# Six-axis robot arm for loading machine tools

**Who needs it, and why**
- Builders of lathes and small machining cells. They fit the arm to their own stand, beside trays of round blanks.
- Loading by hand leaves the machine idle. The arm must exchange a finished part for a blank in one visit.

**Performance**
- 6 kg of workpieces in the grip, as one piece or two. Blanks are 90 to 100 mm across.
- Reach of 1,520 mm from shoulder to wrist centre. Trays also stand close by, so the wrist centre must come within 250 mm of the shoulder axis.
- Base turns at least ±150°.
- At least 130°/s at base, shoulder and elbow, and 320°/s at the wrist.
- Repeatability ±0.1 mm.

**Size and mass**
- Wrist no wider than 270 mm, hoses aside, to enter the machine's door.
- At most 125 kg without gripping equipment and stand.

**Fits to**
- Stand top 400 x 380 mm, supplied with the arm; four M12 on a 206 mm square.
- Tool face to ISO 9409-1-40-4-M6.
- Controller cable with a heavy-duty connector, size 16B (cut-out 86 x 35 mm).
- 220 V three-phase, 3.8 kW; air at 6 bar.

**Safety, environment and service**
- Splashed coolant and swarf.
- A held workpiece must not drop if the air fails.
- If control fails at full speed, the base must still be stopped before its cables wind up.
- Position is known again after a power cut, without a homing run.
- Motors can be changed with the arm on its stand.

**Business**
- 300 a year.
- Works cost of at most €9,000 with gripping equipment, without controller.

---

## What the load asks

Stretched out, the workpiece hangs 1,520 + 397 = 1,917 mm from the shoulder, so 6 kg alone gives 6 × 9.81 × 1.917 = 113 N m. The arm's own weight matters more: I estimate 514 N m at the shoulder and 182 at the elbow. Mass beyond the shoulder is therefore the first thing to save.

## Decisions

**1. Arms side by side, so that they fold.** With both arms in one plane, their collars (136 and 110 mm across) meet with more than 45° still open, and the wrist stays more than 600 mm from the shoulder. The brief wants 250. I set the forearm 136 mm beside the upper arm, which leaves 136 − 68 − 55 = 13 mm between collars. The elbow folds to 170°, and the wrist centre comes to 192 mm. The price is weight hanging beside axis 1.

**2. Drawn tubes between separate ends.** A one-piece cast arm needs a long core and a large pattern. A tube is bought straight and sawn, which serves the cost target.
- The upper tube is 6061, 114.3 x 6.35 mm and 630 long. It weighs 3.7 kg; in steel it would weigh 10.6.
- The shoulder's peak of 1,390 N m over a section modulus of 55,000 mm³ gives 25 MPa, or about 31 across the ring of screw holes.
- Twelve M5 screws and epoxy hold each end. Without the epoxy, the most loaded screw carries 4 × 1,390,000 / (12 × 114.3) = 4.1 kN in shear.
- The forearm tube is 88.9 x 4.76 mm. Its wrist flange is butt-welded; axis 5's peak gives 137,000 / 25,100 = 5.5 MPa there.

**3. Bought servo motors and reducers.** Making reducers for 300 arms a year would not serve the cost target. The 3.8 kW supply argues against larger motors, so high ratios make the torque.

| Axis | Motor | Ratio | Estimated need, N m | Rated, N m | Top speed |
|---|---|---|---|---|---|
| 1 | 1.5 kW | 121 | inertia only | 265 | 148°/s |
| 2 | 1.5 kW | 171 | 514 | 655 | 150°/s |
| 3 | 600 W | 164 | 182 | 245 | 170°/s |
| 4 | 400 W | 80 | 48 | 63 | 450°/s |
| 5 | 270 W | 96 | 44 | 55 | 375°/s |
| 6 | 100 W | 50 | 9 | 11 | 550°/s |

Axis 2, for example: 4.8 N m × 171 × 0.8 = 657 N m. Axes 1 to 3 have cycloidal reducers, whose own bearings carry the links. Reducer 1 allows 1,850 N m of tilting. Axis 2's peak gives 1,390; the arm's inertia force, 200 mm above the reducer's seat, and its weight beside axis 1 come on top and have to be worked out. Axes 4 to 6 have strain wave units. The elbow's brake holds 1.7 × 164 = 279 N m, one and a half times its load.

**4. Axis 5 driven from inside the forearm.** A crosswise motor would start at the reducer's input, 25 mm from the forearm's axis, and end 123 mm further, at −98. With 183 mm on the other side, the wrist would be 281 mm wide. So the motor lies in the forearm tube and drives through bevel gears of 30 and 36 teeth, and the wrist is 238 mm wide. The gears sit before the 80:1 stage, which divides their backlash by 80.

**5. Cables through the joints.** Loose loops at the shoulder would catch swarf.
- Reducers 1, 4 and 5 are hollow. Under axis 1 the harness hangs in free loops that take the twist.
- Reducer 2 has its motor in line, so a bent steel duct leads the cables round it and into the arm on axis 2. There they only twist.
- Acetal liners guard the leads in the two fast-spinning bores.
- From the head, two cables cross the elbow in corrugated conduit. The air line, under two straps, and short lengths of cable at motors 2 and 3 still hang outside.

**6. A stop pin that bends.** The turning arm carries 265 J at full speed. A 14 mm pin of 42CrMo4 yields at 14³/6 × 750 = 343 N m and, if the drive no longer pushes, absorbs the blow in 265/343 = 0.77 rad, or 44°. It is then replaced. A rigid stop would pass a much higher force into the castings.

**7. Two grippers at right angles.** One takes the finished part and the other brings the blank. Their jaws open to 105 mm and shut to 85. A valve on each gripper traps its air. At a friction of 0.2, three jaws of 320 N hold 192 N; 6 kg in a 1 g stop, with the sprung pusher, asks 118 + 17 = 135 N.

**8. Position memory.** A lithium cell on a board in the base keeps the six encoders counting. 

## How the pieces are made at 300 a year

- **Base:** sand-cast grey iron, milled. It does not move, so its weight costs no torque.
- **Turret, arm root and head, elbow, wrist and hand housings:** sand-cast A356, milled. Patterns cost little beside die-casting tools. The shapes need draft, 2.5 mm of machining stock and one core each.
- **Covers, brackets and gland rings:** laser-cut, some bent; no tooling.
- **Forearm collar, wrist and tool flanges, caps, pulleys and liners:** turned. The pinion is also hobbed and case-hardened.
- **Gear case, tool adapter, gripper bracket and fingers:** milled.
- **Duct:** bent on one former, so all four bends share a radius.
- **Bought:** motors, reducers, bevel gears, belt, bearing, seals, buffers, connectors, conduit, grippers and valves.

## Order of assembly and service

1. Stop pin, reducer 1, gear case, motor 1 and cable tube into the base; then rear plate, bottom cover and stand top.
2. Turret, reducer 2, motor 2, arm root and duct.
3. Upper tube, head, reducer 3 and motor 3.
4. Elbow housing and motor 4. Reducer 4 enters the slack belt; the motor is then pulled out with 100 N and tightened.
5. Forearm, wrist, hand and tool flange.
6. Harness, from the motors toward the base, whose rear plate and bottom cover come off again for it; then covers, grease and zero setting, with a two-pin gauge or, on axis 4, by two marks.
7. Tool adapter, extension and grippers.

The stand top is open under motor 1, which comes out downward. Slack leads in the forearm let the wrist come off and be unplugged.

## Check against the brief

- **6 kg:** to be tested. Estimated needs are within every rated torque with the load's centre at the fingertips. A single steel blank of 6 kg, about 100 mm long, has it further out and asks axis 6 for about all of its 11 N m. Also, reducer 4's bearing gets an estimated 253 N m of its 258 at the elbow's peak. Neither margin is sure until it is worked out from weighed parts; if one is gone, the gripper must be shorter or the elbow's peak lower. The controller must also limit axis 1's acceleration when the arm is stretched.
- **Reach:** met, 830 + 690 = 1,520 mm.
- **Close work:** met, 192 mm, except behind and below the shoulder, where the duct is in the way; whether trays must stand there is to be asked of the buyer.
- **Base swing:** met, ±170°.
- **Speeds:** met, 148°/s and 375°/s at the slowest. Axes 4 and 5 then run their motors at 6,000 rpm, for short moves only.
- **Repeatability:** to be tested.
- **Wrist width:** met, 238 mm.
- **Mass:** estimated at 100 to 110 kg; to be weighed.
- **Stand, tool face and connector:** met; the foot is 319 x 240 mm with its draft.
- **Supply:** 220 V and 6 bar met; 3.8 kW to be tested. The motors' ratings add up to 4.37 kW, so they must not all work at full power together: the controller must cap the whole draw at 3.8 kW, its own and the brakes' included.
- **Blanks, and exchange in one visit:** met; jaws from 85 to 105 mm take 90 to 100, and there are two grippers.
- **Air failure:** met by calculation while the valve holds. Missed after the air has leaked away: the springs hold 3 × 120 × 0.2 = 72 N on an oily blank, against 76 needed at rest. A laden gripper must not be left standing. Before release the grippers must be stronger, to hold twice the 76 N by springs alone and twice the 135 N with air; their weight may overload axis 6 and reducer 4's bearing, which have to be worked out again.
- **Base stop:** to be tested. The shoulder's buffers do not take a full-speed blow; there the controller's limit guards. Before release, a monitor apart from the controller must be added to cut that drive and set its brake in time to stop within the shoulder's range, since the upper tube can strike the stop pin before the buffers meet; how early has to be worked out, and may cost range. The monitor must also cut axis 1's drive before the lug meets the stop pin, for which the range beyond ±150° can be given up. At its peak that drive would still push with 660 / 0.1275 = 5,200 N, about a third of the pin's 15 to 18 kN; the pin would bend by more than 60°, and the lug might pass over it. The model still has the weaker grippers and lacks this monitor.
- **Clearance:** at its lowest, the upper tube passes only about 2 mm over the stop pin and the base. Just past the shoulder's range it can touch them. The castings' tolerances and the arm's sag may use up the 2 mm: before release they have to be added up, and the range shortened to suit.
- **Position after a power cut:** to be tested.
- **Coolant and swarf:** to be tested. Joints have O-rings, lip seals or gasket.
- **Motor changes on the stand:** met, though motor 4 needs the forearm and reducer 4 off first, and the builder's stand must leave 235 mm free under its top for motor 1. Motors 2 and 3 take their brakes with them, so that the arm can fall: the manual must have it stretched level and hung from a hoist first, at the head for motor 2 (514 / 0.83 = 619 N) and at the wrist for motor 3 (182 / 0.69 = 264 N).
- **300 a year:** the processes suit it.
- **€9,000:** not costed; that has to be done before release, motors and reducers first. Drawn tube, sand casting, laser-cut sheet and bought drives serve it.

design.py (build123d, millimetres) builds the pieces and their assembly, and ends with product, the parts list, where each made piece names the folder of its shop programs. Its other words: bodies: what moves as one, the first standing still; joins: how the copies of a body hold; joints: a tree, each at 0 in the pose drawn; stops: copies that meet at the end of a range; couples: gears, screws, belts and cables; springs: their two ends; cables: drawn only; order: each copy with the way it comes from, and how far; show: about six seconds of the product at work; stands: false if it is held, hung or bolted down; mounted: what a wall, door or bench holds; yearly: how many are made in a year; spec: the ratings, loads, sizes and flows of such a product; drives: what moves each axis; tools: tool points with their payload; unit: two parts of one bought reducer or screw. Part 1 of 6:

FILE: design.py
"""Six-axis loading robot with tube arms and an offset wrist: a reach of 1520 mm, and 6 kg in its double three-jaw gripper."""

import functools
import math
from collections import namedtuple

from build123d import *


# ---- Axes and pose
SHOULDER_Z, UPPER_ARM, FOREARM, FLANGE_DROP = 480, 830, 690, 122
ARM_Y, ELBOW_Y, WRIST_Y = 90, 136, 120  # each link lies this far beside the one before
SLEW, LEAN, TILT, ROLL, BEND, SPIN = -1, 30, 3.5, -5, -5.5, 68
SHOULDER_SWING, ELBOW_SWING = (-125, 115), (-80, 100)
SHOULDER_OVERRUN, ELBOW_OVERRUN, BUFFER_GIVE = 1, 2.5, 3.5  # degrees: the buffers stand so far past the ends of these ranges, and give so far
PAYLOAD = 6

# ---- Casting, fits and screws
STOCK, DRAFT, PRINT = 2.5, 1.5, 28  # machining stock, draft in degrees, and how far a core reaches out into the sand
PLAY, TIGHT, LEAD_IN = 0.04, 0.03, 0.5  # a spigot is PLAY under its bore; the hole for a dowel or bearing is TIGHT under it
EDGE_BREAK = 0.4  # on cut edges that a hand meets; small pieces are tumbled instead
PITCH = {3: 0.5, 4: 0.7, 5: 0.8, 6: 1, 8: 1.25, 10: 1.5, 12: 1.75}
TAP_DRILL = {3: 2.5, 4: 3.3, 5: 4.2, 6: 5, 8: 6.8, 10: 8.5, 12: 10.2}
CLEARANCE = {3: 3.4, 4: 4.5, 5: 5.5, 6: 6.6, 8: 9, 10: 11, 12: 13.5}
COUNTERBORE = {3: 6.5, 4: 8, 5: 10, 6: 11, 8: 15, 10: 18, 12: 22}
CAP, FLAT, BUTTON, GRUB = "ISO4762", "ISO10642", "ISO7380", "ISO4026"
CAP_HEAD = {3: 5.5, 4: 7, 5: 8.5, 6: 10, 8: 13, 10: 16, 12: 18}
HEX_KEY = {3: 2.5, 4: 3, 5: 4, 6: 5, 8: 6, 10: 8, 12: 10}
FLAT_HEAD, FLAT_SUNK = 2.24, 0.3  # head across, in diameters; how far it lies under the face
SHIM, SHEET, PLATE, THICK_PLATE, STOP_PLATE = 0.46, 3.04, 4.76, 6.35, 12.7
ZERO_PIN, ZERO_PIN_DEPTH = 3, 4  # a gauge with two pins spans each joint at its zero

# ---- O-rings
CORD, CORD_ROOM = 2, (1.6, 2.6)  # behind each gland ring, and its rebate: squeezed 20%
GLAND_H, REBATE_W, GROOVE_W = 1.5, 2.7, 3.175  # room for a ring between two faces: squeezed 25%
FACE_RING, POCKET_GAP = 56, 0.3  # it shuts the grease in on both sides of reducers 2 and 3; the gap is behind their cases
TUBE_CORD, TUBE_GROOVE, TUBE_GROOVE_W, TUBE_GROOVE_Z = 1.5, 32.7, 2, -12  # on the cable tube: squeezed 20%
GEAR_RING, HUB_RING = 46, 34  # on both sides of plate 5; under motor 6 and the hand's hub

Motor = namedtuple("Motor", "frame flange stator brake encoder pilot pilot_h pcd screw shaft shaft_l key corner boxes")
BIG_MOTOR = Motor(120, 12, 108, 42, 50, 95, 5, 130, 8, 19, 35, 6, 10, (28, 10))
ELBOW_MOTOR = Motor(60, 7, 104, 34, 27, 50, 3, 70, 5, 14, 30, 5, 2, (11, 2))
ROLL_MOTOR = Motor(60, 7, 69, 27, 21, 50, 3, 70, 5, 14, 30, 5, 2, (11, 2))
BEND_MOTOR = Motor(55, 6, 72, 30, 21, 40, 2.5, 63, 4, 9, 25, 3, 5.5, (7.5, 2))
FLANGE_MOTOR = Motor(40, 5, 50, 30, 21, 30, 2.5, 46, 4, 8, 25, 3, 2, (11, 2))
LEAD, LEAD_PLUG, LEAD_PLUG_SUNK, LEAD_PLUG_KEY = 4, (5, 10, 12), 4, 1.5  # the leads of motors 4 to 6; their plugs pass the liners and the wrist's lead way
FLAT_PLUG, FLAT_PLUG_SCREWS, FLAT_PLUG_NOSE, FLAT_PLUG_MOUTH = (20, 22, 6), 8, 10, (18, 0, 6.5)  # the sealed plugs of motor 3
CAP_SCREW_ANGLES, TIE_SCREWS, SOCKET_FLANGE, SOCKET_FLANGE_SCREWS = (25, 90, 180, 270, 335), (0.5, 0.78), (38, 38, 2), (29.4, 29.4)  # the tie screws' pattern is in frames
MOTOR_GROOVES = (22, 27, 32)
PLUG_THREAD, PLUG_PITCH, PLUG_THREAD_L = 31.75, 1.41, 12  # 1-1/4-18, shell size 20
PLUG_POLES, PLUG_PIN, PLUG_PIN_HOLE, PLUG_PIN_L, PLUG_PIN_PCD = (9, 17), 1.6, 2, 6, 20  # inserts 20-18 for power and brake, and 20-29 for the encoder; the pins stand on one circle
KEYWAY = {19: 2.8, 14: 2.3, 9: 1.4, 8: 1.4}  # depth in the hub, DIN 6885
Reducer = namedtuple("Reducer", "spigot depth flange thick pcd body output face out_pcd bore")
REDUCER_1 = Reducer(160, 29, 194, 18, 177, 160, 140, 38, 124, 51)
REDUCER_2 = Reducer(150, 18, 190, 24, 170, 160, 140, 44, 110, 37)
REDUCER_3 = Reducer(110, 12, 145, 20, 128, 114, 104, 38, 76, 27)
WAVE = Reducer(86, 31.5, 110, 9, 102, 88, 80, 15, 68, 27)  # hollow strain wave unit 25, axes 4 and 5
WAVE_BORE, WAVE_SHAFT, WAVE_INPUT, WAVE_INPUT_Z, WAVE_INPUT_L, WAVE_INPUT_PCD = 21, 26, 34, -35.5, 7, 27.5
REDUCER_6 = Reducer(76, 17, 102, 7, 90, 58, 52, 17, 40, 32)
Seal = namedtuple("Seal", "shaft outside width")
BIG_SEAL, SMALL_SEAL, LINER_SEAL = Seal(35, 52, 7), Seal(25, 40, 7), Seal(19, 27, 6)
MOTOR_SEALS = {seal.shaft: seal for seal in (Seal(19, 35, 7), Seal(14, 28, 7), Seal(9, 19, 5), Seal(8, 16, 5))}
OUTPUT_PILOT, HUB_LIP = 3, 90  # how deep a link sits over its reducer's output; on axes 4 and 5 as a lip between the reducer's screws
NIPPLE, GREASE_PIPE, GREASE_WAY, VENT_HOLE = 6, 12.7, 5, 14
GREASE_PLUG, GREASE_PLUG_PITCH, GREASE_PLUG_L = 8, 1, 8

# ---- Base, and the pad of the stand that it is bolted to
STAND_X, STAND_HALF, STAND_T = (-170, 230), 190, 19.05  # the stand's top, only round the foot
FOOT_FRONT, BOX_REAR, FOOT_HALF, FOOT_T, FOOT_R = -120, 197, 120, 17, 12
ANCHOR_SQUARE = 206
ANCHOR_SEAT, ANCHOR_SEAT_H, ANCHOR_SEAT_Y, ANCHOR_SEAT_Z = 80, 6, 133, 16  # a disc cutter sinks the bolts' seats under the cast skin
FOOT_DOWEL, FOOT_DOWEL_L, FOOT_DOWEL_AT = 10, 24, (-60, 111)
FOOT_SLOT = (FOOT_DOWEL + 1, FOOT_DOWEL + TIGHT)  # the second dowel only clocks the foot, in a slot that points at the first
COLUMN_R, COLUMN_H, BASE_WALL = 105, 321, 9
BOX_FRONT, BOX_HALF, BOX_H, BOX_R = 44, 90, 270, 7
POST_X, POST_HALF = 142, 30  # its width leaves a wall round the stop pin's pocket
STOP_PIN_X, STOP_PIN_D = 127.5, 14  # a blow at full speed, 265 J, bends it by 44 degrees at 15 to 18 kN; it is then replaced
STOP_PIN_OUT = 11  # the upper tube passes over it at its lowest
STOP_POCKET, STOP_POCKET_DEPTH, STOP_DRAIN = (51, 14.287), 20, 5  # the pin stands free in this, and bends at its floor
STOP_ROOT_D, STOP_ROOT_L, STOP_ROOT_R = 20, 28, 2  # the pin's root stays straight
COTTER_X, COTTER_Z = 116, 304  # the post's screw passes over the shoulder of the pin's root
SEAT_1_Z, DECK_Z, TOP_BORE = 280, 258, 195
FLOOR_X, FLOOR_T = 164, 14  # the box has a floor behind this
WINDOW_HALF, WINDOW_Z = 66, (30, 252)
BOTTOM_RIM, BOTTOM_RECESS = 12, 3.5
REAR_HALF, REAR_Z, REAR_SCREW_Y, REAR_SCREW_Z = 86, (6, 264), 78, (14, 92, 200, 256)
DATA_PLATE, DATA_PLATE_AT = (114, 66, 0.91), (132, 135)
CONNECTOR_Z, CONNECTOR_CUTOUT, CONNECTOR_SCREWS = 137, (86, 35), (103, 32)  # heavy-duty connector, size 16B
CONNECTOR_L, CONNECTOR_W, CONNECTOR_H, HOOD_H, HOOD_TOP = 98, 44, 28, 88, 80
GLANDS = ((26, 20, 12), (-19, 25, 17))  # place along the hood, spanner size, cable
SOCKET_AT, SOCKET_D, EARTH_AT = (-52, 236), 16, ((-60, 68), (-42, 68))
SOCKET_PLATE, SOCKET_SCREWS, SOCKET_NOSE, SOCKET_NOSE_L, DUST_CAP_D, DUST_CAP_Z = (30, 30, 2), (23, 23), 20, 11, 26, (5, 14)
VALVE_BRACKET, VALVE_BRACKET_AT, VALVE_BRACKET_FOOT, VALVE_BRACKET_SCREWS = (64, 54), (37, 42), 26, (17, 8)
BOARD, BOARD_R, BOARD_HOLES, BOARD_HOLE, BOARD_Z, BOARD_STANDOFF, BOARD_PLUG = (100, 46, 1.6), 2, (92, 38), 3.2, 58, 8, (0, -16)
CELL_Y, CELL_PEG, CELL_PEG_AT = 9, 2.64, (23.24, 6)  # holder for an AA cell
GEAR_MODULE, PINION_TEETH, CENTRE_TEETH, BACKLASH = 1.5, 26, 86, 0.06
MOTOR_1_X = GEAR_MODULE * (PINION_TEETH + CENTRE_TEETH) / 2
GEAR_CASE_T, GEAR_CASE_HALF, GEAR_CASE_PCD, GEAR_ROOM, GEAR_ROOM_DEPTH = 40, 61, 148, 135, 19
GEAR_CASE_R, GEAR_CASE_LIP = 86, 3  # the lip centres it on the reducer's spigot
PINION_Z, PINION_L, PINION_FACE, PINION_HUB, PINION_ROOM, PINION_ROOM_DEPTH = 7, 28, 15, 32, 46, 36.5  # from the motor's face
CENTRE_BEARING = Seal(50, 65, 7)
TUBE_1_BORE, TUBE_1_L, TUBE_1_FLANGE, TUBE_1_FLANGE_T, TUBE_1_PCD = 30, 110, 60, 4, 48
INLET_Z, INLET_L, VENT_Y, VENT_L = 20, 60, 50, 22  # grease of axis 1: in through the rear plate, out through the turret's deck
HARNESS_CLAMP, HARNESS_CLAMP_Y, HARNESS_SCREWS = (14, 32, 37), 68, 11
HARNESS_GRIPS = {8: 8, 9: 19, 6: 30}  # how far under the gear case each size of cable is gripped
HARNESS = [(x, side * y, d) for x, y, d in ((-8.5, 4.5, 8), (8.5, 4.5, 6), (0, 9.5, 9)) for side in (1, -1)]  # its cables in the tube of axis 1

# ---- Turret
SKIRT_R, SKIRT_Z, SKIRT_TOP, RING_R, EDGE_R = 119, 324, 368, 107, 4
RING_FRONT, RING_BACK, SCOOP_R, DECK_TOP = -30, 12, 62, 338
RECESS_R, RECESS_Y, RECESS_HALF, RECESS_Z, RECESS_CORNER = 95, -24, 85, 384, 26
BOSS_D, CHANNEL_TOP, SKIRT_WALL, HOLLOW_TOP, ARCH, ARCH_Y, ARCH_TOP, GATE_FLAT_Y = 152, 358, 11, 350, (200, 26), -9, 372, 118
LUG_R, LUG_HALF, LUG_TOP, LUG_ROOT = 133, 12.5, 346, 6  # its flat sides reach past the middle of the stop pin
GROMMET_AT, GROMMET_D, CONDUIT_AT, CONDUIT_PAD_Z = (-36, -82), 25, (24, -86), 367
GROMMET_LEAN, GROMMET_TURN, GROMMET_GAP, GROMMET_GRIP = 30, 25, 8.5, 7  # the leads of motor 2 pass it aslant, so far apart
SQUEEZE, STRETCH = 1.8, 0.9  # a rubber plug is so much wider than its hole, and a rubber ring so much narrower than its tube
DRIFT_HOLE, DRIFT_ANGLE = 7, 60  # a drift pushes reducer 2 out of its register here
BUFFER_D, BUFFER_H, BUFFER_STUD, BUFFER_STUD_L, BUFFER_Y, BUFFER_AT = 35, 20, 8, 12, 86, 97  # they meet the root's neck so far from axis 2
RIDGE_W, RIDGE_TOP = 38, 367
DUCT_D, DUCT_WALL, DUCT_BEND, DUCT_SUNK, DUCT_HOLE = 25.4, 1.5, 38.1, 12, 28  # a rigid tube takes the harness from the conduit's clamp to axis 2
DUCT_TURN_Y, DUCT_LOW, DUCT_REAR = 10, (33, 287), (116, 232, 336)  # its corners: it passes 10 under the arm's swing, and 10 clear of the base and its post
DUCT_BUSH_BORE, DUCT_BUSH_L, DUCT_BUSH_RIM = 20.2, 8, (24, 2)
SADDLE_AT, SADDLE_SCREWS, SADDLE_L, SADDLE_W, SADDLE_T, V_RING_W = 100, 23, 58, 16, 1.5, 6  # the duct's saddle lies so far from axis 2
LOOP_ARM_AT, LOOP_ARM_ANGLE, LOOP_ARM_W, LOOP_ARM_SCREWS, LOOP_ARM_HEAD, LOOP_ARM_CORNER, PLATE_BEND = (4, 78), 65, 22, (0, 20), (58, 60), 6, 5
CONDUIT_D, CONDUIT_BORE, FITTING_D, FITTING_RISE, FITTING_REACH, FITTING_PCD, FITTING_T, SOCKET_L = 36, 32, 40, 23, 34, 52, 4, 14
CONDUIT_ARM_W, CONDUIT_BEND, CLAMP_X, CLAMP_T, CLAMP_SCREWS = 48, 45, 141, 20, 18.5
TRUNK_GAP, RELIEF_L = 11, 8  # the two trunk cables, and the insert that grips them in the can's socket

# ---- Upper arm
TUBE_D, TUBE_WALL, COLLAR_D, COLLAR_PCD, TUBE_PLAY = 114.3, 6.35, 136, 126, 0.4  # epoxy fills the play round the drawn tube
TUBE_LEAD, TUBE_LEAD_ANGLE, TUBE_LEAD_R = 4, 15, 1  # the O-rings' lead-in on each end, with rounded edges (ISO 3601-2)
ROOT_NECK, HEAD_NECK, SOCKET_DEPTH, CROSS_SCREW_Z = 134, 116, 25, 13
ROOT_R, ROOT_BACK_R, ROOT_FRONT, ROOT_BACK, ROOT_WALL, ROOT_HUB_T, ROOT_OVERHANG = 100, 84, -50, 72, 8, 14, -70
ROOT_OPENING, ROOT_COVER_PCD, ROOT_PASSAGE, ROOT_PASSAGE_Y = 140, 153, 64, 15
HEAD_R, HEAD_FRONT, HEAD_BACK, HEAD_SCOOP_R, HEAD_RECESS, HEAD_RECESS_Y = 77, -8, 22, 84, 142, -5
HEAD_SLOT, HEAD_SLOT_Y, HEAD_SLOT_DEPTH = (50, 22), -27, 18
HEAD_SEAL_T, HEAD_SEAL_HOLES = 8, {9: (14, -23), 6: (4.5, -30)}  # it shuts the slot round two cables of each size
HEAD_BOSS_TOP, HEAD_BOSS_HALF, HEAD_BOSS_Y, HEAD_BRACKET_Y, HEAD_FITTING_Z = 88, 25, 7, -48, 58
HEAD_BRACKET_BACK, HEAD_BRACKET_LOW, HEAD_BRACKET_HALF, HEAD_BRACKET_HOLE, BEND_R = 18, 34, 30, 28, 3
STRAP_Z, STRAP_W, STRAP_T, AIR_LINE = (241, 598), 27, 1.5, 11
SPARE_HOLE_Z, SPARE_HOLE_ANGLE = (574, 650), 38
CLIP_R, CLIP_ANGLE, CLIP_REACH, CLIP_RISE, CLIP_W, CLIP_T = 49, 145, 13, 6, 10, 1
SEGMENT_R, SEGMENT_HALF, SEGMENT_AT, SEGMENT_SCREWS = (58, 72), 44, 195, (-30, 0, 30)  # the stop of axis 3, on its reducer's flange
PAD_D, PAD_H, PAD_FLOOR, PAD_Z = 14, 13, 5, 7.2

# ---- Elbow
BARREL_R, BARREL_BORE, BARREL_FRONT, BARREL_BACK, ELBOW_HUB_T, ELBOW_COVER_PCD = 78, 140, -90, 82, 13, 148
NOSE_X, NOSE_R, NOSE_ROOM_R, SEAT_4_X, SEAT_T, STUB_X, STUB_R, STUB_BORE = -130, 58.5, 58, -117, 13, 101, 60, 88
LOBE_X, LOBE_HALF, LOBE_Y, LOBE_WALL, LOBE_CORNER, LOBE_SCREWS = 100, 45, 10, 8, 16, 12  # behind motor 4
STOP_TRACK_R, STOP_TRACK_CORNER = 74, 5
NOTCH_X, NOTCH_Z, MARK_PAD_X, MARK_PAD_Y, MARK_PAD_HALF, MARK_PAD_CORNER = -117, 49.5, -84, -62, 13, 6.35
MARK_W, MARK_DEPTH, MARK_L = 1.587, 0.5, 12
LEDGE_Y, LEDGE_Z, LEDGE_HALF, LEDGE_SCREWS = 3, 47, 16, (9, 54)
MOTOR_4_X, BRACKET_T, UPRIGHT_HALF, UPRIGHT_TOP = -38, PLATE, 32, 78
BELT_CENTRES, BELT_TAKE_UP = 45.1, 2  # the belt is stretched 0.1%, 50 N a span; motor 4 slides so far each way in slots
TAKE_UP_SLOT = (6.35 + 2 * BELT_TAKE_UP, 6.35)  # for each of its screws
NUT_PLATE, NUT_PLATE_HOLE, HOOK_HOLE, HOOK_AT = 62, 36, 5, 24
BELT_W, PULLEY_TEETH, PULLEY_OD, PULLEY_FLANGE, PULLEY_FACE = 9, 24, 37.05, 42, 10.5
GROOVE_R, GROOVE_DEPTH, GROOVE_FLANK, GROOVE_TIP = 1.6, 2.2, 6, 0.48  # HTD 5M to ISO 13050
GROOVE_PCD = PULLEY_OD - 2 * (GROOVE_DEPTH - GROOVE_R)
PULLEY_HUB, PULLEY_HUB_L, PULLEY_FLANGE_T, BELT_X = 30, 8, 1.5, -60.5
CAN_D, CAN_WALL, CAN_L, LID_T, LID_SPIGOT, CAN_PCD = 120.65, 3.175, 41, 5, 3, 102
CAN_SPIGOT = CAN_D - 2 * CAN_WALL - 0.6

# ---- Forearm and wrist
FORE_D, FORE_WALL, FORE_COLLAR_D, FORE_PCD = 88.9, 4.76, 110, 101
FORE_COLLAR_L, FORE_FLOOR, FORE_CROSS_Z = 28, 7, 18
FORE_SEAT, FORE_SEAT_L, FORE_PLAY = 88.5, 18.5, 0.1  # the tube's end is turned and bonded; a long key reaches the collar's screws through it
LINER_D, LINER_BORE, LINER_FLANGE, LINER_FLANGE_T, LINER_L, LINER_BARB = 19, 16, 26, 2, (83, 80), 0.35
NECK_X, NECK_R, NECK_BORE, NECK_PLAY, NECK_BORE_X = 62, 55, 88, 0.1, 50
WRIST_FLANGE_T, WRIST_PILOT_L, WRIST_FLANGE_BORE, WRIST_FLANGE_R = 5, 4, 74, 1.5
WELD_NECK_L, BACKING_L, BACKING_PLAY = 12, 6, 0.3  # the flange is butt-welded to the tube over a backing spigot, and the bead dressed flush
NECK_DOWEL, NECK_DOWEL_L, NECK_DOWEL_DEPTH = 4, 10, 6  # it clocks the wrist on the flange
COIL_R, COIL_PITCH, COIL_TURNS, COIL_X = 26, 110, 2, -215  # the wrist's leads lie in a coil in the forearm, 170 longer than straight
KNUCKLE_R, KNUCKLE_N, FACE_N, CAP_N, CAP_ASIDE = 63, 6, 16, 17, 5
WRIST_R, WRIST_WALL, SEAT_5_Y, WRIST_END_Y = 58.5, 8, 60.5, 73
GEAR_ROOM_R, GEAR_ROOM_X, BULKHEAD_N, LEAD_WALL_Y, SEAL_BOSS_R, SEAL_5_Y, FILL_Y = 46, 16, (8, 13), -24, 19, 4, 20  # the bevel gears' grease room
CAP_D, CAP_RIM, CAP_H, CAP_BORE, CAP_BORE_L, CAP_SPIGOT_L, CAP_PCD = 102, 3.5, 10, 80, 12, 3, 92
MOTOR_PLATE_T, PLATE_5_PCD, TIP_ROOM = 6, 79, 2
LEAD_WAY, LEAD_WAY_Y = (20, 12.7), -34  # motor 6's leads pass here with their plugs on, in solid metal beside the grease room
BEVEL_MODULE, BEVEL_TEETH, CROWN_TEETH, BEVEL_FACE = 1.25, 30, 36, 6
BEVEL_SHIM = (4, 8, 0.5)  # it and the crown's shim are picked to set the mesh
HAND_R, HAND_HALF, HAND_NECK_R, HAND_WAIST_R, HAND_HUB_T, HAND_ROOM, SEAT_6_Z = 54, 53, 52, 44, 8, 70, -83
HAND_RELIEF_W, HAND_RELIEF_H = 15.875, 2  # round the hub's lip, clear of the wrist's barrel
FLUTES, FLUTE_D, FLUTE_R, FLUTE_TOP = 16, 9.525, 55, -57
PLATE_6_D, PLATE_6_T, PLATE_6_PCD, PLATE_6_SPIGOT, PLATE_6_SPIGOT_L, SEAT_6_DEPTH = 74, 8, 66, 54, 4, 32

# ---- Tool flange (ISO 9409-1-40-4-M6), extension and grippers
ISO_PCD, ISO_PILOT, ISO_PILOT_L, ISO_BORE, ISO_BORE_L, ISO_DOWEL, TOOL_FLANGE_D, TOOL_FLANGE_L = 40, 50, 6, 25, 6, 6, 62, 31
NOTCHES, NOTCH_D, NOTCH_PCD, NOTCH_DEPTH = 14, 6.5, 60, 2.5  # round the flange's lower edge
ADAPTER_D, ADAPTER_L, ADAPTER_RECESS, ADAPTER_LUG_R, ADAPTER_LUG_AT, ADAPTER_LUG_L = 64, 35, 3, 10, 30, 25
EXTENSION_D, EXTENSION_WALL, EXTENSION_L, EXTENSION_FLANGE, EXTENSION_PCD, WELD_SETBACK = 31.75, 3.175, 188, 68, 56, 2
BRACKET_SIDE, BRACKET_H, BRACKET_WALL, BRACKET_TOP, BRACKET_IN, BRACKET_CORNER, BRACKET_FOOT_R = 100, 105, 16, 14, 30, 10, 24
CHUCK_AT, CHUCK_D, CHUCK_L, CHUCK_DISC, CHUCK_DISC_T, CHUCK_PCD = (-12, 52), 80, 56, 92, 6, 68
SENSOR_GROOVE, SENSOR_ANGLES, PORT_Z, PORT_ANGLE = 4, (30, 150, 210, 330), (16, 38), 85
VALVE, VALVE_LIFT, VALVE_MOUTH, PORT_THREAD_L = (14, 34, 14), 2.5, (18, 0, 10.5), 4  # the pressure-holding valve on each gripper's two ports
JAW_W, JAW_R, JAW_Z, JAW_SCREW_R, JAW_STROKE = 14, (18, 48), (46, 59), (26, 40), 10
FINGER_W, FINGER_R, FINGER_T, FINGER_NOSE_R, FINGER_H, FINGER_CORNER = 20, (15, 67), 13, 52.5, 32, 5
FINGER_LEAD, FINGER_LEAD_ANGLE, SERRATIONS, SERRATION_Z, SERRATION_PITCH, SERRATION_DEPTH = 2, 30, 5, 19.5, 2, 0.8
PUSHER_PCD, PUSHER_TIP, PUSHER_RIB, PUSHER_GAP = 48, 5, 5, 52
PIN_D, PIN_L, PIN_THREAD, PIN_HEAD, PIN_PLAY = 5, 65, 4.5, (9, 4), 0.3  # the pins ride with the pusher, their heads inside the gripper
SPRING_D, SPRING_WIRE, SPRING_COILS, SPRING_FREE = 7, 0.5, 21, 68
HOSE_ARM_L, HOSE_ARM_W, HOSE_ARM_ANGLE, EYE_D, EYE_HOLE = 44, 20, -130, 25, 15
DOWEL_L, DOWEL_DEPTH = 12, 7
TOOL_DOWEL, TOOL_DOWEL_PCD, TOOL_DOWEL_ANGLES, CHUCK_DOWEL_ANGLES = 5, 54, (22, 158), (90, 270)  # each joint of the tool goes together one way only
CHUCK_SLOT = (TOOL_DOWEL + 1, TOOL_DOWEL + TIGHT)  # each gripper carries its dowels; the second only clocks it, in a slot that points at the first

X, Y, Z = Vector(1, 0, 0), Vector(0, 1, 0), Vector(0, 0, 1)
UP, DOWN = (Align.CENTER, Align.CENTER, Align.MIN), (Align.CENTER, Align.CENTER, Align.MAX)
TAPER = math.tan(math.radians(DRAFT))


def facing(origin, z, x):
    return Plane(origin=origin, x_dir=x, z_dir=z).location


def spaced(count, start=0):
    return [start + 360 * k / count for k in range(count)]


def ring(place, pcd, angles, z=0):
    """Places on a bolt circle, their z along the circle's axis."""
    return [place * Rot(0, 0, a) * Pos(pcd / 2, 0, z) for a in angles]


def around(place, d, angles, z=0):
    """Places round a collar, their z pointing outward."""
    return [p * Rot(0, 90, 0) for p in ring(place, d, angles, z)]


def corners(place, size):
    return [place * Pos(u * size[0] / 2, v * size[1] / 2) for u, v in ((1, 1), (-1, 1), (-1, -1), (1, -1))]


def bent_way(points, radius, side=None):
    """Frames along a line whose corners are bent to one radius: its ends, and three on each bend. z is the heading; x starts along side."""
    points = [Vector(p) for p in points]
    heading = (points[1] - points[0]).normalized()
    side = side or Plane(points[0], z_dir=heading).x_dir
    places = [facing(points[0], heading, side)]
    for corner, after in zip(points[1:], points[2:]):
        onward = (after - corner).normalized()
        hinge, angle = Axis((0, 0, 0), heading.cross(onward)), heading.get_angle(onward)
        inward = hinge.direction.cross(heading) * radius
        centre = corner - heading * radius * math.tan(math.radians(angle / 2)) + inward
        places += [facing(centre - inward.rotate(hinge, a), heading.rotate(hinge, a), side.rotate(hinge, a)) for a in (0, angle / 2, angle)]
        heading, side = onward, side.rotate(hinge, angle)
    return [*places, facing(points[-1], heading, side)]


def motor_length(motor):
    return motor.stator + motor.brake + motor.encoder


def plug_seats(motor):
    """A motor's power and encoder socket, z outward and x toward its shaft."""
    return [facing((motor.frame / 2 + box, 0, -z), X, Z) for box, z in zip(motor.boxes, (motor.stator - 0.2 * motor.frame, motor_length(motor) - motor.encoder / 2))]


# ---- The links' frames
OVER = Rot(180, 0, 0)
BASE = Pos(0, 0, STAND_T)
TURRET = BASE * Rot(0, 0, SLEW)
ARM = TURRET * Pos(0, ARM_Y, SHOULDER_Z) * Rot(0, LEAN, 0)
HEAD = ARM * Pos(0, 0, UPPER_ARM)
ELBOW = HEAD * Pos(0, ELBOW_Y, 0) * Rot(0, TILT - LEAN, 0)
FORE = ELBOW * Rot(ROLL, 0, 0)
WRIST = FORE * Pos(-FOREARM, 0, 0)
HAND = WRIST * Pos(0, WRIST_Y, 0) * Rot(0, BEND, 0)
TOOL = HAND * Rot(0, 0, SPIN)

# Each reducer's seat, and the face of its output, z toward the next link
SEAT_1 = BASE * Pos(0, 0, SEAT_1_Z)
SEAT_2 = TURRET * facing((0, RING_BACK, SHOULDER_Z), Y, Z)
SEAT_3 = HEAD * facing((0, HEAD_BACK, 0), Y, Z)
SEAT_4 = ELBOW * facing((SEAT_4_X, 0, 0), -X, Z)
SEAT_5 = WRIST * facing((0, SEAT_5_Y, 0), Y, Z)
SEAT_6 = HAND * facing((0, 0, SEAT_6_Z), -Z, X)
TURRET_HUB = SEAT_1_Z + REDUCER_1.face
ROOT_HUB = RING_BACK + REDUCER_2.face - ARM_Y
ELBOW_HUB = HEAD_BACK + REDUCER_3.face - ELBOW_Y
HAND_HUB = SEAT_5_Y + WAVE.face - WRIST_Y
OUT_1 = TURRET * Pos(0, 0, TURRET_HUB)
OUT_2 = ARM * facing((0, ROOT_HUB, 0), Y, Z)
OUT_3 = ELBOW * facing((0, ELBOW_HUB, 0), Y, Z)
OUT_4 = FORE * facing((SEAT_4_X - WAVE.face, 0, 0), -X, Z)
OUT_5 = HAND * facing((0, HAND_HUB, 0), Y, Z)
OUT_6 = TOOL * facing((0, 0, SEAT_6_Z - REDUCER_6.face), -Z, X)

# Each motor's flange, z along its shaft, x toward its plugs
GEAR_CASE = SEAT_1 * Pos(0, 0, -REDUCER_1.depth - GEAR_CASE_T)
MOTOR_1 = GEAR_CASE * facing((MOTOR_1_X, 0, 0), Z, -X)
MOTOR_2 = TURRET * facing((0, RECESS_Y, SHOULDER_Z), Y, X)
MOTOR_3 = HEAD * facing((0, HEAD_RECESS_Y, 0), Y, -Z)
MOTOR_4 = ELBOW * facing((MOTOR_4_X, BELT_CENTRES, 0), -X, Z)
MOTOR_5 = WRIST * facing((NECK_BORE_X + MOTOR_PLATE_T, 0, 0), -X, Z)
MOTOR_6 = HAND * facing((0, 0, SEAT_6_Z + REDUCER_6.depth + PLATE_6_T), -Z, Y)

# Faces that carry covers, collars and fittings, z outward
FOOT_DOWELS = [BASE * Pos(FOOT_DOWEL_AT[0], v * FOOT_DOWEL_AT[1]) for v in (1, -1)]
FOOT_SLOT_SEAT = FOOT_DOWELS[1] * OVER * Rot(0, 0, 90)
BOTTOM = BASE * facing((0, 0, BOTTOM_RECESS), -Z, X)
REAR = BASE * facing((BOX_REAR, 0, 0), X, Y)
REAR_FACE = REAR * Pos(0, 0, PLATE)
EARTH_TAGS = [*(REAR_FACE * Pos(*place) for place in EARTH_AT), REAR * Pos(*EARTH_AT[0]) * OVER]
CONNECTOR = REAR_FACE * Pos(0, CONNECTOR_Z) * Rot(0, 0, 90)
BOARD_SEAT = REAR * Pos(0, BOARD_Z) * OVER
VALVE_SEAT = REAR_FACE * Pos(*VALVE_BRACKET_AT)
SIGNAL_SOCKET = REAR_FACE * Pos(*SOCKET_AT)
STOP_PIN = BASE * Pos(STOP_PIN_X, 0, COLUMN_H - STOP_POCKET_DEPTH - STOP_ROOT_L)
POST_DRAIN = BASE * facing((STOP_PIN_X, POST_HALF, COLUMN_H - STOP_POCKET_DEPTH + STOP_DRAIN / 2 - 0.5), Y, X)
HARNESS_CLAMPS = [GEAR_CASE * Pos(0, v * HARNESS_CLAMP_Y) for v in (1, -1)]
RING_FACE = TURRET * facing((0, RECESS_Y, SHOULDER_Z), -Y, Z)
CONDUIT_ARM = TURRET * Pos(*CONDUIT_AT, CONDUIT_PAD_Z)
LOOP_ARM = TURRET * Pos(0, 0, RIDGE_TOP)
LOOP_ARM_STEM = Pos(*LOOP_ARM_AT) * Rot(0, 0, LOOP_ARM_ANGLE)
ROOT_COLLAR = ARM * Pos(0, 0, ROOT_NECK)
HEAD_COLLAR = HEAD * Pos(0, 0, -HEAD_NECK) * OVER
UPPER_TUBE = ROOT_COLLAR * Pos(0, 0, -SOCKET_DEPTH)
UPPER_TUBE_L = UPPER_ARM - ROOT_NECK - HEAD_NECK + 2 * SOCKET_DEPTH
ROOT_COVER = ARM * facing((0, ROOT_BACK, 0), Y, Z)
HEAD_FACE = HEAD * facing((0, HEAD_RECESS_Y, 0), -Y, Z)
CLIP = HEAD_FACE * Rot(0, 0, CLIP_ANGLE) * Pos(CLIP_R, 0)
HEAD_SEAL = HEAD * Pos(0, 0, SOCKET_DEPTH - HEAD_NECK)
FLAT_PLUGS = [MOTOR_3 * seat for seat in plug_seats(ELBOW_MOTOR)]
SEGMENT = SEAT_3 * Pos(0, 0, REDUCER_3.thick) * Rot(0, 0, SEGMENT_AT)
ELBOW_COVER = ELBOW * facing((0, BARREL_BACK, 0), Y, Z)
CAN = ELBOW * facing((STUB_X, 0, 0), X, Y)
LID = CAN * Pos(0, 0, CAN_L)
NUT_PLATE_SEAT = MOTOR_4 * Pos(0, 0, BRACKET_T)
ACCESS_HOLES = ring(MOTOR_4 * Pos(0, 0, MOTOR_4_X - LOBE_X + 0.7) * OVER, ROLL_MOTOR.pcd, (225, 315))  # behind motor 4's outer screws; the stub lies behind its inner ones
MOTOR_PULLEY = MOTOR_4 * Pos(0, 0, MOTOR_4_X - BELT_X - PULLEY_FACE / 2 - PULLEY_FLANGE_T - PULLEY_HUB_L)
HOLLOW_PULLEY = SEAT_4 * Pos(0, 0, WAVE_INPUT_Z) * OVER
HOLLOW_PULLEY_L = BELT_X + PULLEY_FACE / 2 - SEAT_4_X + WAVE_INPUT_Z
FORE_COLLAR = OUT_4 * Pos(0, 0, FORE_COLLAR_L)
FORE_TUBE = OUT_4 * Pos(0, 0, FORE_FLOOR)
FORE_TUBE_L = FOREARM + SEAT_4_X - WAVE.face - FORE_FLOOR - NECK_X - WRIST_FLANGE_T - WELD_NECK_L
NECK = WRIST * facing((NECK_X, 0, 0), X, Y)
NECK_DOWEL_SEAT = NECK * Pos(FORE_PCD / 2, 0)
PLATE_5 = WRIST * facing((NECK_BORE_X, 0, 0), X, Y)
LEAD_WAY_SEAT = PLATE_5 * Pos(LEAD_WAY_Y, 0) * Rot(0, 0, 90)
CROWN_SEAT = SEAT_5 * Pos(0, 0, WAVE_INPUT_Z) * OVER
SEAL_5_SEAT = WRIST * facing((0, SEAL_5_Y, 0), Y, Z)
SLANT = facing((0, 0, 0), -X - Y, X - Y)  # the wrist cap lies across the corner at 45 degrees
CAP_SEAT = SLANT * Pos(CAP_ASIDE, 0, CAP_N)
WRIST_CAP = WRIST * CAP_SEAT
HAND_CAP = HAND * facing((0, HAND_HALF, 0), Y, Z)
HAND_LIP = OUT_5 * Pos(0, 0, -OUTPUT_PILOT) * OVER
PLATE_6 = MOTOR_6 * Pos(0, 0, PLATE_6_T) * OVER
ISO_FACE = TOOL * facing((0, 0, -FLANGE_DROP), -Z, X)
ISO_Z = FLANGE_DROP + SEAT_6_Z - REDUCER_6.face  # the flange's face over the reducer's output
EXTENSION = ISO_FACE * Pos(0, 0, ADAPTER_L)
HOSE_ARM = EXTENSION * Pos(0, -EXTENSION_PCD / 2, THICK_PLATE) * Rot(0, 0, HOSE_ARM_ANGLE)
EYE = HOSE_ARM * Pos(HOSE_ARM_L, 0)
BRACKET = TOOL * Pos(0, 0, -FLANGE_DROP - ADAPTER_L - EXTENSION_L)
CHUCKS = [BRACKET * facing((BRACKET_IN + BRACKET_WALL, CHUCK_AT[0], -CHUCK_AT[1]), X, Z), BRACKET * facing((CHUCK_AT[0], BRACKET_IN + BRACKET_WALL, -CHUCK_AT[1]), Y, Z)]
JAWS = [chuck * Rot(0, 0, a) for chuck in CHUCKS for a in spaced(3)]
PINS = [p for chuck in CHUCKS for p in ring(chuck, PUSHER_PCD, spaced(3, 60), CHUCK_L)]
CHUCK_PORTS = [p * Rot(0, 0, 90 * side) for side in (1, -1) for z in PORT_Z for p in around(Location(), CHUCK_D - 2, [-PORT_ANGLE * side], z)]
PORTS = [*(CHUCKS[0] * p for p in CHUCK_PORTS[:2]), *(CHUCKS[1] * p for p in CHUCK_PORTS[2:])]
VALVES = [Pos((b.position - a.position) / 2) * a for a, b in zip(PORTS[::2], PORTS[1::2])]
FLANGE_DOWELS = ring(Location(), TOOL_DOWEL_PCD, TOOL_DOWEL_ANGLES)
CHUCK_DOWELS = ring(Location(), TOOL_DOWEL_PCD, CHUCK_DOWEL_ANGLES)
ADAPTER_DOWELS, ROOF_DOWELS = [[joint * p for p in FLANGE_DOWELS] for joint in (EXTENSION, BRACKET)]
WALL_DOWELS = [chuck * p for chuck in CHUCKS for p in CHUCK_DOWELS]
BUFFERS = [TURRET * Pos(0, BUFFER_Y, SHOULDER_Z) * Rot(0, end + u * SHOULDER_OVERRUN, 0) * facing((u * (COLLAR_D / 2 + BUFFER_H), 0, BUFFER_AT), -u * X, Y) for end, u in zip(SHOULDER_SWING, (-1, 1))]
PADS = [SEGMENT * Rot(0, 0, v * SEGMENT_HALF) * facing((sum(SEGMENT_R) / 2, 0, PAD_Z), v * Y, X) for v in (1, -1)]
STOP_TRACK = OUT_3 * Pos(0, 0, -OUTPUT_PILOT) * Rot(0, 0, SEGMENT_AT - 180 - sum(ELBOW_SWING) / 2)
# Conduit fittings: on the turret, the head's bracket and the can; x is the way the conduit leaves
FITTINGS = [CONDUIT_ARM * Pos(0, 0, PLATE), HEAD * facing((0, HEAD_BRACKET_Y - SHEET, HEAD_FITTING_Z), -Y, X) * Rot(0, 0, -10), LID * Pos(0, 0, LID_T) * Rot(0, 0, 180)]
CLAMP = CONDUIT_ARM * Pos(CLAMP_X, CONDUIT_BEND + CLAMP_T / 2, PLATE) * Rot(0, 0, 90)
# The duct, in the turret's frame: it starts inside the conduit's clamp, and ends on axis 2 inside the arm's root
DUCT_MOUTH = CLAMP * facing((-CLAMP_T / 2, 0, FITTING_RISE), X, Y)
DUCT_START, DUCT_AXLE = (TURRET.inverse() * DUCT_MOUTH).position, Vector(0, DUCT_REAR[1], SHOULDER_Z)
DUCT_CORNERS = [DUCT_START, Vector(DUCT_START.X, DUCT_TURN_Y, DUCT_START.Z), Vector(DUCT_START.X, *DUCT_LOW), Vector(DUCT_REAR), DUCT_AXLE, Vector(0, ARM_Y + ROOT_BACK + PLATE - DUCT_SUNK, SHOULDER_Z)]
DUCT_LEG = (Vector(DUCT_REAR) - DUCT_AXLE).normalized()
DUCT_ENDS = [DUCT_MOUTH * OVER, TURRET * facing(DUCT_CORNERS[-1], -Y, X)]
SADDLE = TURRET * facing(DUCT_AXLE + DUCT_LEG * SADDLE_AT - Y * DUCT_D / 2, Y, DUCT_LEG.cross(Y))
V_RING = ROOT_COVER * Pos(0, 0, PLATE)
# Grease goes in at the lower port of each room and out at the upper one
INLET, VENT = GEAR_CASE * facing((MOTOR_1_X + GEAR_CASE_HALF, 0, INLET_Z), X, Y), OUT_1 * Pos(0, VENT_Y)
INLET_EYE = REAR * Pos(0, (BASE.inverse() * INLET).position.Z)
PORTS_2, PORTS_3 = [around(Location(), reducer.flange - 0.6, angles, reducer.thick / 2) for reducer, angles in ((REDUCER_2, (18, 234)), (REDUCER_3, (0, 120)))]
PORTS_5 = around(WRIST * facing((0, FILL_Y, 0), Y, Z), 2 * WRIST_R - 2, (0, 180))
# Holes for the zero gauge, on the far sides
ZERO_HOLES = {
    "Base": around(BASE, 2 * COLUMN_R, [90], COLUMN_H - 10),
    "Turret": around(TURRET, 2 * GATE_FLAT_Y, [90], SKIRT_Z + 7) + around(SEAT_2, 2 * RING_R, [90], -RING_BACK),
    "Arm root": around(OUT_2, 2 * ROOT_R, [90], -8),
    "Arm head": around(SEAT_3, 2 * HEAD_R, [90], -HEAD_BACK),
    "Elbow housing": around(OUT_3, 2 * BARREL_R, [90], 4),
    "Wrist housing": around(SEAT_5, 2 * WRIST_R, [15], -8),
    "Hand housing": around(OUT_5, 2 * HAND_R, [15], 6) + around(SEAT_6, 2 * HAND_NECK_R, [0], -7),
    "Tool flange": around(OUT_6, TOOL_FLANGE_D, [0], 4),
}
COLLAR_MARK = around(OUT_4, FORE_COLLAR_D, [270])[0]
SPARE_HOLES = [p for z in SPARE_HOLE_Z for p in around(ARM, TUBE_D, (270 - SPARE_HOLE_ANGLE, 270 + SPARE_HOLE_ANGLE), z)]

# ---- Screws. A place is where the head bears, z toward the head; grip is the way from there to the tapped piece or nut.
# Cap screws are class 12.9, the others 10.9. All but the earth screws go in with thread locker.
Screws = namedtuple("Screws", "standard d length grip places")


def motor_screws(place, motor, length, through=0):
    return Screws(CAP, motor.screw, length, motor.flange + through, ring(place * OVER, motor.pcd, spaced(4, 45), motor.flange))


def draw_screw(place, motor, d, length, grip):
    """The screw that draws an input gear onto a motor's shaft."""
    return Screws(CAP, d, length, grip, [place * Pos(0, 0, motor.shaft_l + grip)])


def fitting_screws(place, length, grip):
    return Screws(CAP, 4, length, grip, ring(place, FITTING_PCD, (135, 225), FITTING_T))


def cross_screws(place, d, collar, tube, z):
    return Screws(FLAT, d, 16, (collar - tube) / 2 - FLAT_SUNK, around(place, collar - 2 * FLAT_SUNK, spaced(12, 15 * (d == 5)), z))


SCREWS = {
    "Anchor bolt": Screws(CAP, 12, 35, ANCHOR_SEAT_Z, corners(BASE * Pos(0, 0, ANCHOR_SEAT_Z), (ANCHOR_SQUARE, ANCHOR_SQUARE))),
    "Bottom screw": Screws(FLAT, 4, 12, SHEET, [*ring(BOTTOM, 204, (110, 180, 250), SHEET), *(BOTTOM * Pos(140, v * 86.5, SHEET) for v in (1, -1))]),
    "Rear screw": Screws(CAP, 4, 10, PLATE, [REAR_FACE * Pos(v * REAR_SCREW_Y, z) for v in (1, -1) for z in REAR_SCREW_Z]),
    "Connector screw": Screws(CAP, 4, 8, 4, corners(CONNECTOR * Pos(0, 0, 4), CONNECTOR_SCREWS)),
    "Socket screw": Screws(BUTTON, 3, 6, SOCKET_PLATE[2], corners(SIGNAL_SOCKET * Pos(0, 0, SOCKET_PLATE[2]), SOCKET_SCREWS)),
    "Earth screw": Screws(CAP, 5, 12, 1, [EARTH_TAGS[0] * Pos(0, 0, 1)]),
    "Bonding screw": Screws(CAP, 5, 6, 1, [EARTH_TAGS[1] * Pos(0, 0, 1)]),
    "Valve bracket screw": Screws(CAP, 4, 8, SHEET, [VALVE_SEAT * Pos(VALVE_BRACKET_SCREWS[0], v * VALVE_BRACKET_SCREWS[1], SHEET) for v in (1, -1)]),
    "Board screw": Screws(BUTTON, 3, 6, BOARD[2], corners(BOARD_SEAT * Pos(0, 0, BOARD_STANDOFF + BOARD[2]), BOARD_HOLES)),
    "Reducer 1 screw": Screws(CAP, 8, 30, REDUCER_1.thick, ring(SEAT_1, REDUCER_1.pcd, spaced(8, 22.5), REDUCER_1.thick)),
    "Gear case screw": Screws(CAP, 6, 40, GEAR_CASE_T - 10, ring(GEAR_CASE * OVER, GEAR_CASE_PCD, (62, 120, 180, 240, 298), -10)),
    "Motor 1 screw": motor_screws(MOTOR_1, BIG_MOTOR, 25),
    "Pinion screw": Screws(GRUB, 4, 4, 0, around(MOTOR_1, BIG_MOTOR.shaft + 2 * 2.5 + 8, [0], PINION_Z + 6)),
    "Cable tube screw": Screws(FLAT, 4, 10, TUBE_1_FLANGE_T, ring(OUT_1, TUBE_1_PCD, spaced(3, 90))),
    "Harness clamp screw": Screws(CAP, 4, 45, HARNESS_CLAMP[2], [p * OVER * Pos(0, v * HARNESS_SCREWS, HARNESS_CLAMP[2]) for p in HARNESS_CLAMPS for v in (1, -1)]),
    "Turret screw": Screws(CAP, 10, 35, 18, ring(OUT_1, REDUCER_1.out_pcd, (45, 75, 105, 135), 18)),
    "Turret front screw": Screws(CAP, 10, 80, RECESS_Z - TURRET_HUB, ring(OUT_1, REDUCER_1.out_pcd, (222, 318), RECESS_Z - TURRET_HUB)),
    "Post screw": Screws(FLAT, 6, 45, POST_HALF + 7, [BASE * facing((COTTER_X, -POST_HALF, COTTER_Z), -Y, X)]),
    "Loop arm screw": Screws(BUTTON, 5, 14, PLATE, [LOOP_ARM * LOOP_ARM_STEM * Pos(x, 0, PLATE) for x in LOOP_ARM_SCREWS]),
    "Conduit arm screw": Screws(BUTTON, 5, 12, PLATE, [CONDUIT_ARM * Pos(x, y, PLATE) for x, y in ((30, 14), (50, 15))]),
    "Turret fitting screw": fitting_screws(FITTINGS[0], 16, FITTING_T + PLATE),
    "Clamp screw": Screws(CAP, 5, 16, PLATE, [CLAMP * Pos(0, v * CLAMP_SCREWS, -PLATE) * OVER for v in (1, -1)]),
    "Saddle screw": Screws(CAP, 5, 8, SADDLE_T, [SADDLE * Pos(u * SADDLE_SCREWS, 0, SADDLE_T) for u in (1, -1)]),
    "Reducer 2 screw": Screws(CAP, 8, 40, 27, ring(RING_FACE, REDUCER_2.pcd, spaced(10), -9)),
    "Reducer 2 small screw": Screws(CAP, 6, 40, 29, ring(RING_FACE, REDUCER_2.pcd, spaced(5, 18), -7)),
    "Motor 2 screw": motor_screws(MOTOR_2, BIG_MOTOR, 25),
    "Input 2 screw": draw_screw(MOTOR_2, BIG_MOTOR, 6, 35, 24),
    "Root screw": Screws(CAP, 10, 30, ROOT_HUB_T, ring(OUT_2, REDUCER_2.out_pcd, spaced(8, 22.5), ROOT_HUB_T)),
    "Root cover screw": Screws(BUTTON, 4, 12, PLATE, ring(ROOT_COVER, ROOT_COVER_PCD, spaced(6, 30), PLATE)),
    "Root cross screw": cross_screws(ROOT_COLLAR, 5, COLLAR_D, TUBE_D, -CROSS_SCREW_Z),

    "Root ring screw": Screws(CAP, 5, 14, THICK_PLATE, ring(ROOT_COLLAR, COLLAR_PCD, spaced(12), THICK_PLATE)),
    "Head cross screw": cross_screws(HEAD_COLLAR, 5, COLLAR_D, TUBE_D, -CROSS_SCREW_Z),
    "Head ring screw": Screws(CAP, 5, 14, THICK_PLATE, ring(HEAD_COLLAR, COLLAR_PCD, spaced(12), THICK_PLATE)),
    "Blanking screw": Screws(GRUB, 4, 6, 0, SPARE_HOLES),
    "Reducer 3 screw": Screws(CAP, 6, 30, 20, ring(HEAD_FACE, REDUCER_3.pcd, [a for a in spaced(12, 15) if 360 - a - SEGMENT_AT not in SEGMENT_SCREWS], -7)),
    "Segment screw": Screws(CAP, 6, 50, 20 + REDUCER_3.thick, ring(SEGMENT * OVER, REDUCER_3.pcd, SEGMENT_SCREWS, 20 + REDUCER_3.thick)),
    "Pad screw": Screws(CAP, 5, 12, PAD_FLOOR, [p * Pos(0, 0, PAD_FLOOR) for p in PADS]),
    "Clip screw": Screws(BUTTON, 4, 8, 2 * CLIP_T, [CLIP * Pos(0, 0, 2 * CLIP_T)]),
    "Motor 3 screw": motor_screws(MOTOR_3, ELBOW_MOTOR, 16),
    "Flat plug screw": Screws(CAP, 3, 10, FLAT_PLUG[2], [seat * Pos(0, v * FLAT_PLUG_SCREWS, FLAT_PLUG[2]) for seat in FLAT_PLUGS for v in (1, -1)]),
    "Input 3 screw": draw_screw(MOTOR_3, ELBOW_MOTOR, 5, 25, 16),
    "Head bracket screw": Screws(CAP, 5, 12, SHEET, [HEAD * Pos(u * 17, HEAD_BOSS_Y, HEAD_BOSS_TOP + SHEET) for u in (1, -1)]),
    "Head fitting screw": fitting_screws(FITTINGS[1], 14, FITTING_T + SHEET),
    "Elbow screw": Screws(CAP, 10, 25, ELBOW_HUB_T, ring(OUT_3, REDUCER_3.out_pcd, spaced(6, 30), ELBOW_HUB_T)),
    "Elbow cover screw": Screws(BUTTON, 4, 10, SHEET, [*ring(ELBOW_COVER, ELBOW_COVER_PCD, (45, 135, 200, 270, 340), SHEET), *(ELBOW_COVER * Pos(u * LOBE_SCREWS, LOBE_X - LOBE_WALL / 2, SHEET) for u in (1, -1))]),
    "Reducer 4 screw": Screws(CAP, 4, 16, WAVE.thick, ring(SEAT_4, WAVE.pcd, spaced(12), WAVE.thick)),
    "Hollow pulley screw": Screws(CAP, 3, 30, HOLLOW_PULLEY_L, ring(HOLLOW_PULLEY, WAVE_INPUT_PCD, spaced(6), HOLLOW_PULLEY_L)),
    "Motor 4 screw": motor_screws(MOTOR_4, ROLL_MOTOR, 20, through=BRACKET_T),
    "Motor pulley screw": Screws(GRUB, 4, 5, 0, around(MOTOR_PULLEY, ROLL_MOTOR.shaft + 2 * 2 + 10, [0], PULLEY_HUB_L / 2)),
    "Motor bracket screw": Screws(CAP, 5, 12, BRACKET_T, corners(ELBOW * facing((0, LEDGE_Y + BRACKET_T, 0), Y, X), [2 * v for v in LEDGE_SCREWS])),
    "Can screw": Screws(CAP, 4, 50, CAN_L + LID_T - LID_SPIGOT, ring(LID, CAN_PCD, spaced(4, 45), LID_T)),
    "Lid fitting screw": fitting_screws(FITTINGS[2], 10, FITTING_T),
    "Wrist plug screw": Screws(CAP, 3, 8, 3, [LID * Pos(u * 21, -33, -LID_SPIGOT - 3) * OVER for u in (1, -1)]),
    "Collar screw": Screws(CAP, 5, 14, FORE_FLOOR, ring(OUT_4, WAVE.out_pcd, spaced(8, 22.5), FORE_FLOOR)),
    "Forearm cross screw": cross_screws(OUT_4, 4, FORE_COLLAR_D, FORE_SEAT, FORE_CROSS_Z),
    "Forearm ring screw": Screws(CAP, 4, 12, PLATE, ring(FORE_COLLAR, FORE_PCD, spaced(12, 15), PLATE)),
    "Neck screw": Screws(CAP, 4, 14, WRIST_FLANGE_T, ring(NECK, FORE_PCD, spaced(8, 22.5), WRIST_FLANGE_T)),
    "Plate 5 screw": Screws(FLAT, 4, 12, MOTOR_PLATE_T, ring(PLATE_5, PLATE_5_PCD, (60, 120, 240, 300), MOTOR_PLATE_T)),
    "Motor 5 screw": motor_screws(MOTOR_5, BEND_MOTOR, 12),
    "Bevel screw": draw_screw(MOTOR_5, BEND_MOTOR, 3, 12, 6),
    "Crown screw": Screws(CAP, 3, 8, 4, ring(CROWN_SEAT, WAVE_INPUT_PCD, spaced(6), 4)),
    "Reducer 5 screw": Screws(CAP, 4, 16, WAVE.thick, ring(SEAT_5, WAVE.pcd, spaced(12), WAVE.thick)),
    "Wrist cap screw": Screws(BUTTON, 3, 8, CAP_RIM - 0.5, ring(WRIST_CAP, CAP_PCD, spaced(3), CAP_RIM - 0.5)),
    "Hand screw": Screws(CAP, 5, 16, HAND_HUB_T, ring(OUT_5, WAVE.out_pcd, spaced(8, 22.5), HAND_HUB_T)),
    "Hand cap screw": Screws(BUTTON, 3, 8, CAP_RIM - 0.5, ring(HAND_CAP, CAP_PCD, spaced(3), CAP_RIM - 0.5)),
    "Motor 6 screw": motor_screws(MOTOR_6, FLANGE_MOTOR, 12),
    "Generator screw": draw_screw(MOTOR_6, FLANGE_MOTOR, 3, 8, 2),
    "Plate 6 screw": Screws(CAP, 4, 14, PLATE_6_T, ring(PLATE_6, PLATE_6_PCD, (60, 120, 240, 300), PLATE_6_T)),
    "Reducer 6 screw": Screws(CAP, 4, 16, REDUCER_6.thick, ring(SEAT_6, REDUCER_6.pcd, spaced(8, 22.5), REDUCER_6.thick)),
    "Tool flange screw": Screws(CAP, 3, 25, 18, ring(OUT_6, REDUCER_6.out_pcd, spaced(8, 22.5), 18)),
    "Adapter screw": Screws(CAP, 6, 35, 26, ring(ISO_FACE, ISO_PCD, spaced(4, 45), 26)),
    "Extension screw": Screws(CAP, 6, 16, THICK_PLATE, ring(EXTENSION, EXTENSION_PCD, spaced(4)[:3], THICK_PLATE)),
    "Hose arm screw": Screws(CAP, 6, 20, THICK_PLATE + PLATE, [HOSE_ARM * Pos(0, 0, PLATE)]),
    "Bracket screw": Screws(CAP, 6, 16, THICK_PLATE, ring(BRACKET, EXTENSION_PCD, spaced(4), THICK_PLATE)),
    "Chuck screw": Screws(CAP, 5, 60, 50, [p for chuck in CHUCKS for p in ring(chuck, CHUCK_PCD, spaced(3, 60), 50)]),
    "Finger screw": Screws(CAP, 5, 14, 7, [jaw * Pos(r, 0, JAW_Z[1] + 7) for jaw in JAWS for r in JAW_SCREW_R]),
}


# ---- Features that many pieces share
def seats(name, frame, grip=False):
    """A screw pattern's places in a piece's own frame: under the heads, or with grip where the threads begin."""
    screws = SCREWS[name]
    return [frame.inverse() * p * Pos(0, 0, -screws.grip * grip) for p in screws.places]


def thread_depth(name):
    """Full thread: two pitches past the screw's tip, to the next half millimetre."""
    screws = SCREWS[name]
    return math.ceil(2 * (screws.length - screws.grip + 2 * PITCH[screws.d])) / 2


def drill_depth(name):
    return thread_depth(name) + 2 * PITCH[SCREWS[name].d]


def turned(*outline, at=Location(), mode=Mode.ADD):
    """Revolves (radius, z) corners about the z of a frame; a third number rounds that corner."""
    with BuildSketch(Plane.XZ) as half:
        Polygon(*[p[:2] for p in outline], align=None)
        for r, z, radius in (p for p in outline if len(p) > 2):
            fillet(half.vertices().sort_by_distance((r, z, 0))[0], radius)
    return add(at * Solid.revolve(half.sketch.face(), 360, Axis.Z), mode=mode)


def bore(at, d, depth, lead=LEAD_IN):
    """A bore going into the face of a frame, with its lead-in."""
    turned((0, 0), (d / 2 + lead, 0), (d / 2, -lead), (d / 2, -depth), (0, -depth), at=at, mode=Mode.SUBTRACT)


def holes(places, d, depth, above=0):
    with Locations(*[p * Pos(0, 0, above) for p in places]):
        Cylinder(d / 2, depth + above, align=DOWN, mode=Mode.SUBTRACT)


def slot(at, size, depth):
    """A slot with round ends, long in x, going into the face of a frame."""
    with BuildSketch() as plan:
        SlotOverall(*size)
    extrude(at * plan.sketch, -depth, mode=Mode.SUBTRACT)


def face_off(at, d=600, depth=10):
    """Takes the stock off a face."""
    with Locations(at):
        Cylinder(d / 2, depth, align=UP, mode=Mode.SUBTRACT)


def clearance(name, frame, sunk=0, only=slice(None)):
    """Through holes for a screw pattern, with countersinks or, so far above the heads' seats, counterbores."""
    screws, places = SCREWS[name], seats(name, frame)[only]
    holes(places, CLEARANCE[screws.d], screws.grip + 1)
    if screws.standard == FLAT:
        with Locations(*[p * Pos(0, 0, 1) for p in places]):
            Cone(1, FLAT_HEAD * screws.d / 2 + 1, FLAT_HEAD * screws.d / 2, align=DOWN, mode=Mode.SUBTRACT)
    elif sunk:
        holes(places, COUNTERBORE[screws.d], 0, above=sunk)


def tapped(name, frame, through=0, only=slice(None)):
    """Tapped holes for a screw pattern: blind over a deeper tap drill, or right through a wall so thick."""
    d, places = SCREWS[name].d, seats(name, frame, grip=True)[only]
    holes(places, d, through or thread_depth(name), above=0.3)
    if not through:
        holes(places, TAP_DRILL[d], drill_depth(name))


def threads(name, frame, depth=None, only=slice(None)):
    """The same tapped holes, as a bought piece lists them."""
    d = SCREWS[name].d
    return [thread(p, d, depth or thread_depth(name)) for p in seats(name, frame, grip=True)[only]]


def thread(place, d, length, male=False, pitch=None):
    ends = [[round(v, 3) for v in (place * Pos(0, 0, z)).position] for z in (0, -length)]
    return {"male": male, "d": d, "pitch": pitch or PITCH[d], "from": ends[0], "to": ends[1]}


def long_end(r, z, way=1):
    """The end of a cast barrel, drawn past its face at z for draft_end to cut."""
    return [(r, z + way * 9), (0, z + way * 9)][::way]


def draft_end(at, r, stock=STOCK):
    """Leaves stock on the round face of a frame, rising as draft toward the parting, which lies across its x."""
    with BuildSketch(Plane(at * Plane.XZ.location)) as roof:
        Polygon((0, stock + r * TAPER), (r + 9, stock - 9 * TAPER), (r + 9, r), (-r - 9, r), (-r - 9, stock - 9 * TAPER), align=None)
    extrude(roof.sketch, r + 9, both=True, mode=Mode.SUBTRACT)


def blend(body, part, radius, where=lambda middle: True):
    """Adds a part to a casting, with a fillet along the edges where they meet."""
    skins = [body.part.shell(), part.shell()]
    add(part)
    fillet([e for e in body.edges() if where(e.center()) and all(skin.distance_to(e @ 0.4) < 0.01 for skin in skins)], radius)


def collar_socket(at, tube, depth):
    """A collar's bore for its tube, and the rebate for the O-ring."""
    holes([at], tube + TUBE_PLAY, depth)
    holes([at], tube + 2 * CORD_ROOM[0], CORD_ROOM[1])


def ring_groove(at, depth, inside=FACE_RING):
    """The groove for an O-ring in a face."""
    middle = (inside + CORD) / 2
    turned(*[(middle + u * GROOVE_W / 2, z) for u, z in ((-1, 0), (1, 0), (1, -depth), (-1, -depth))], at=at, mode=Mode.SUBTRACT)


def sealed_bore(at, d, depth, rebate=REBATE_W):
    """A bore with a rebate at its mouth, for an O-ring."""
    holes([at], d, depth)
    holes([at], d + 2 * rebate, GLAND_H)
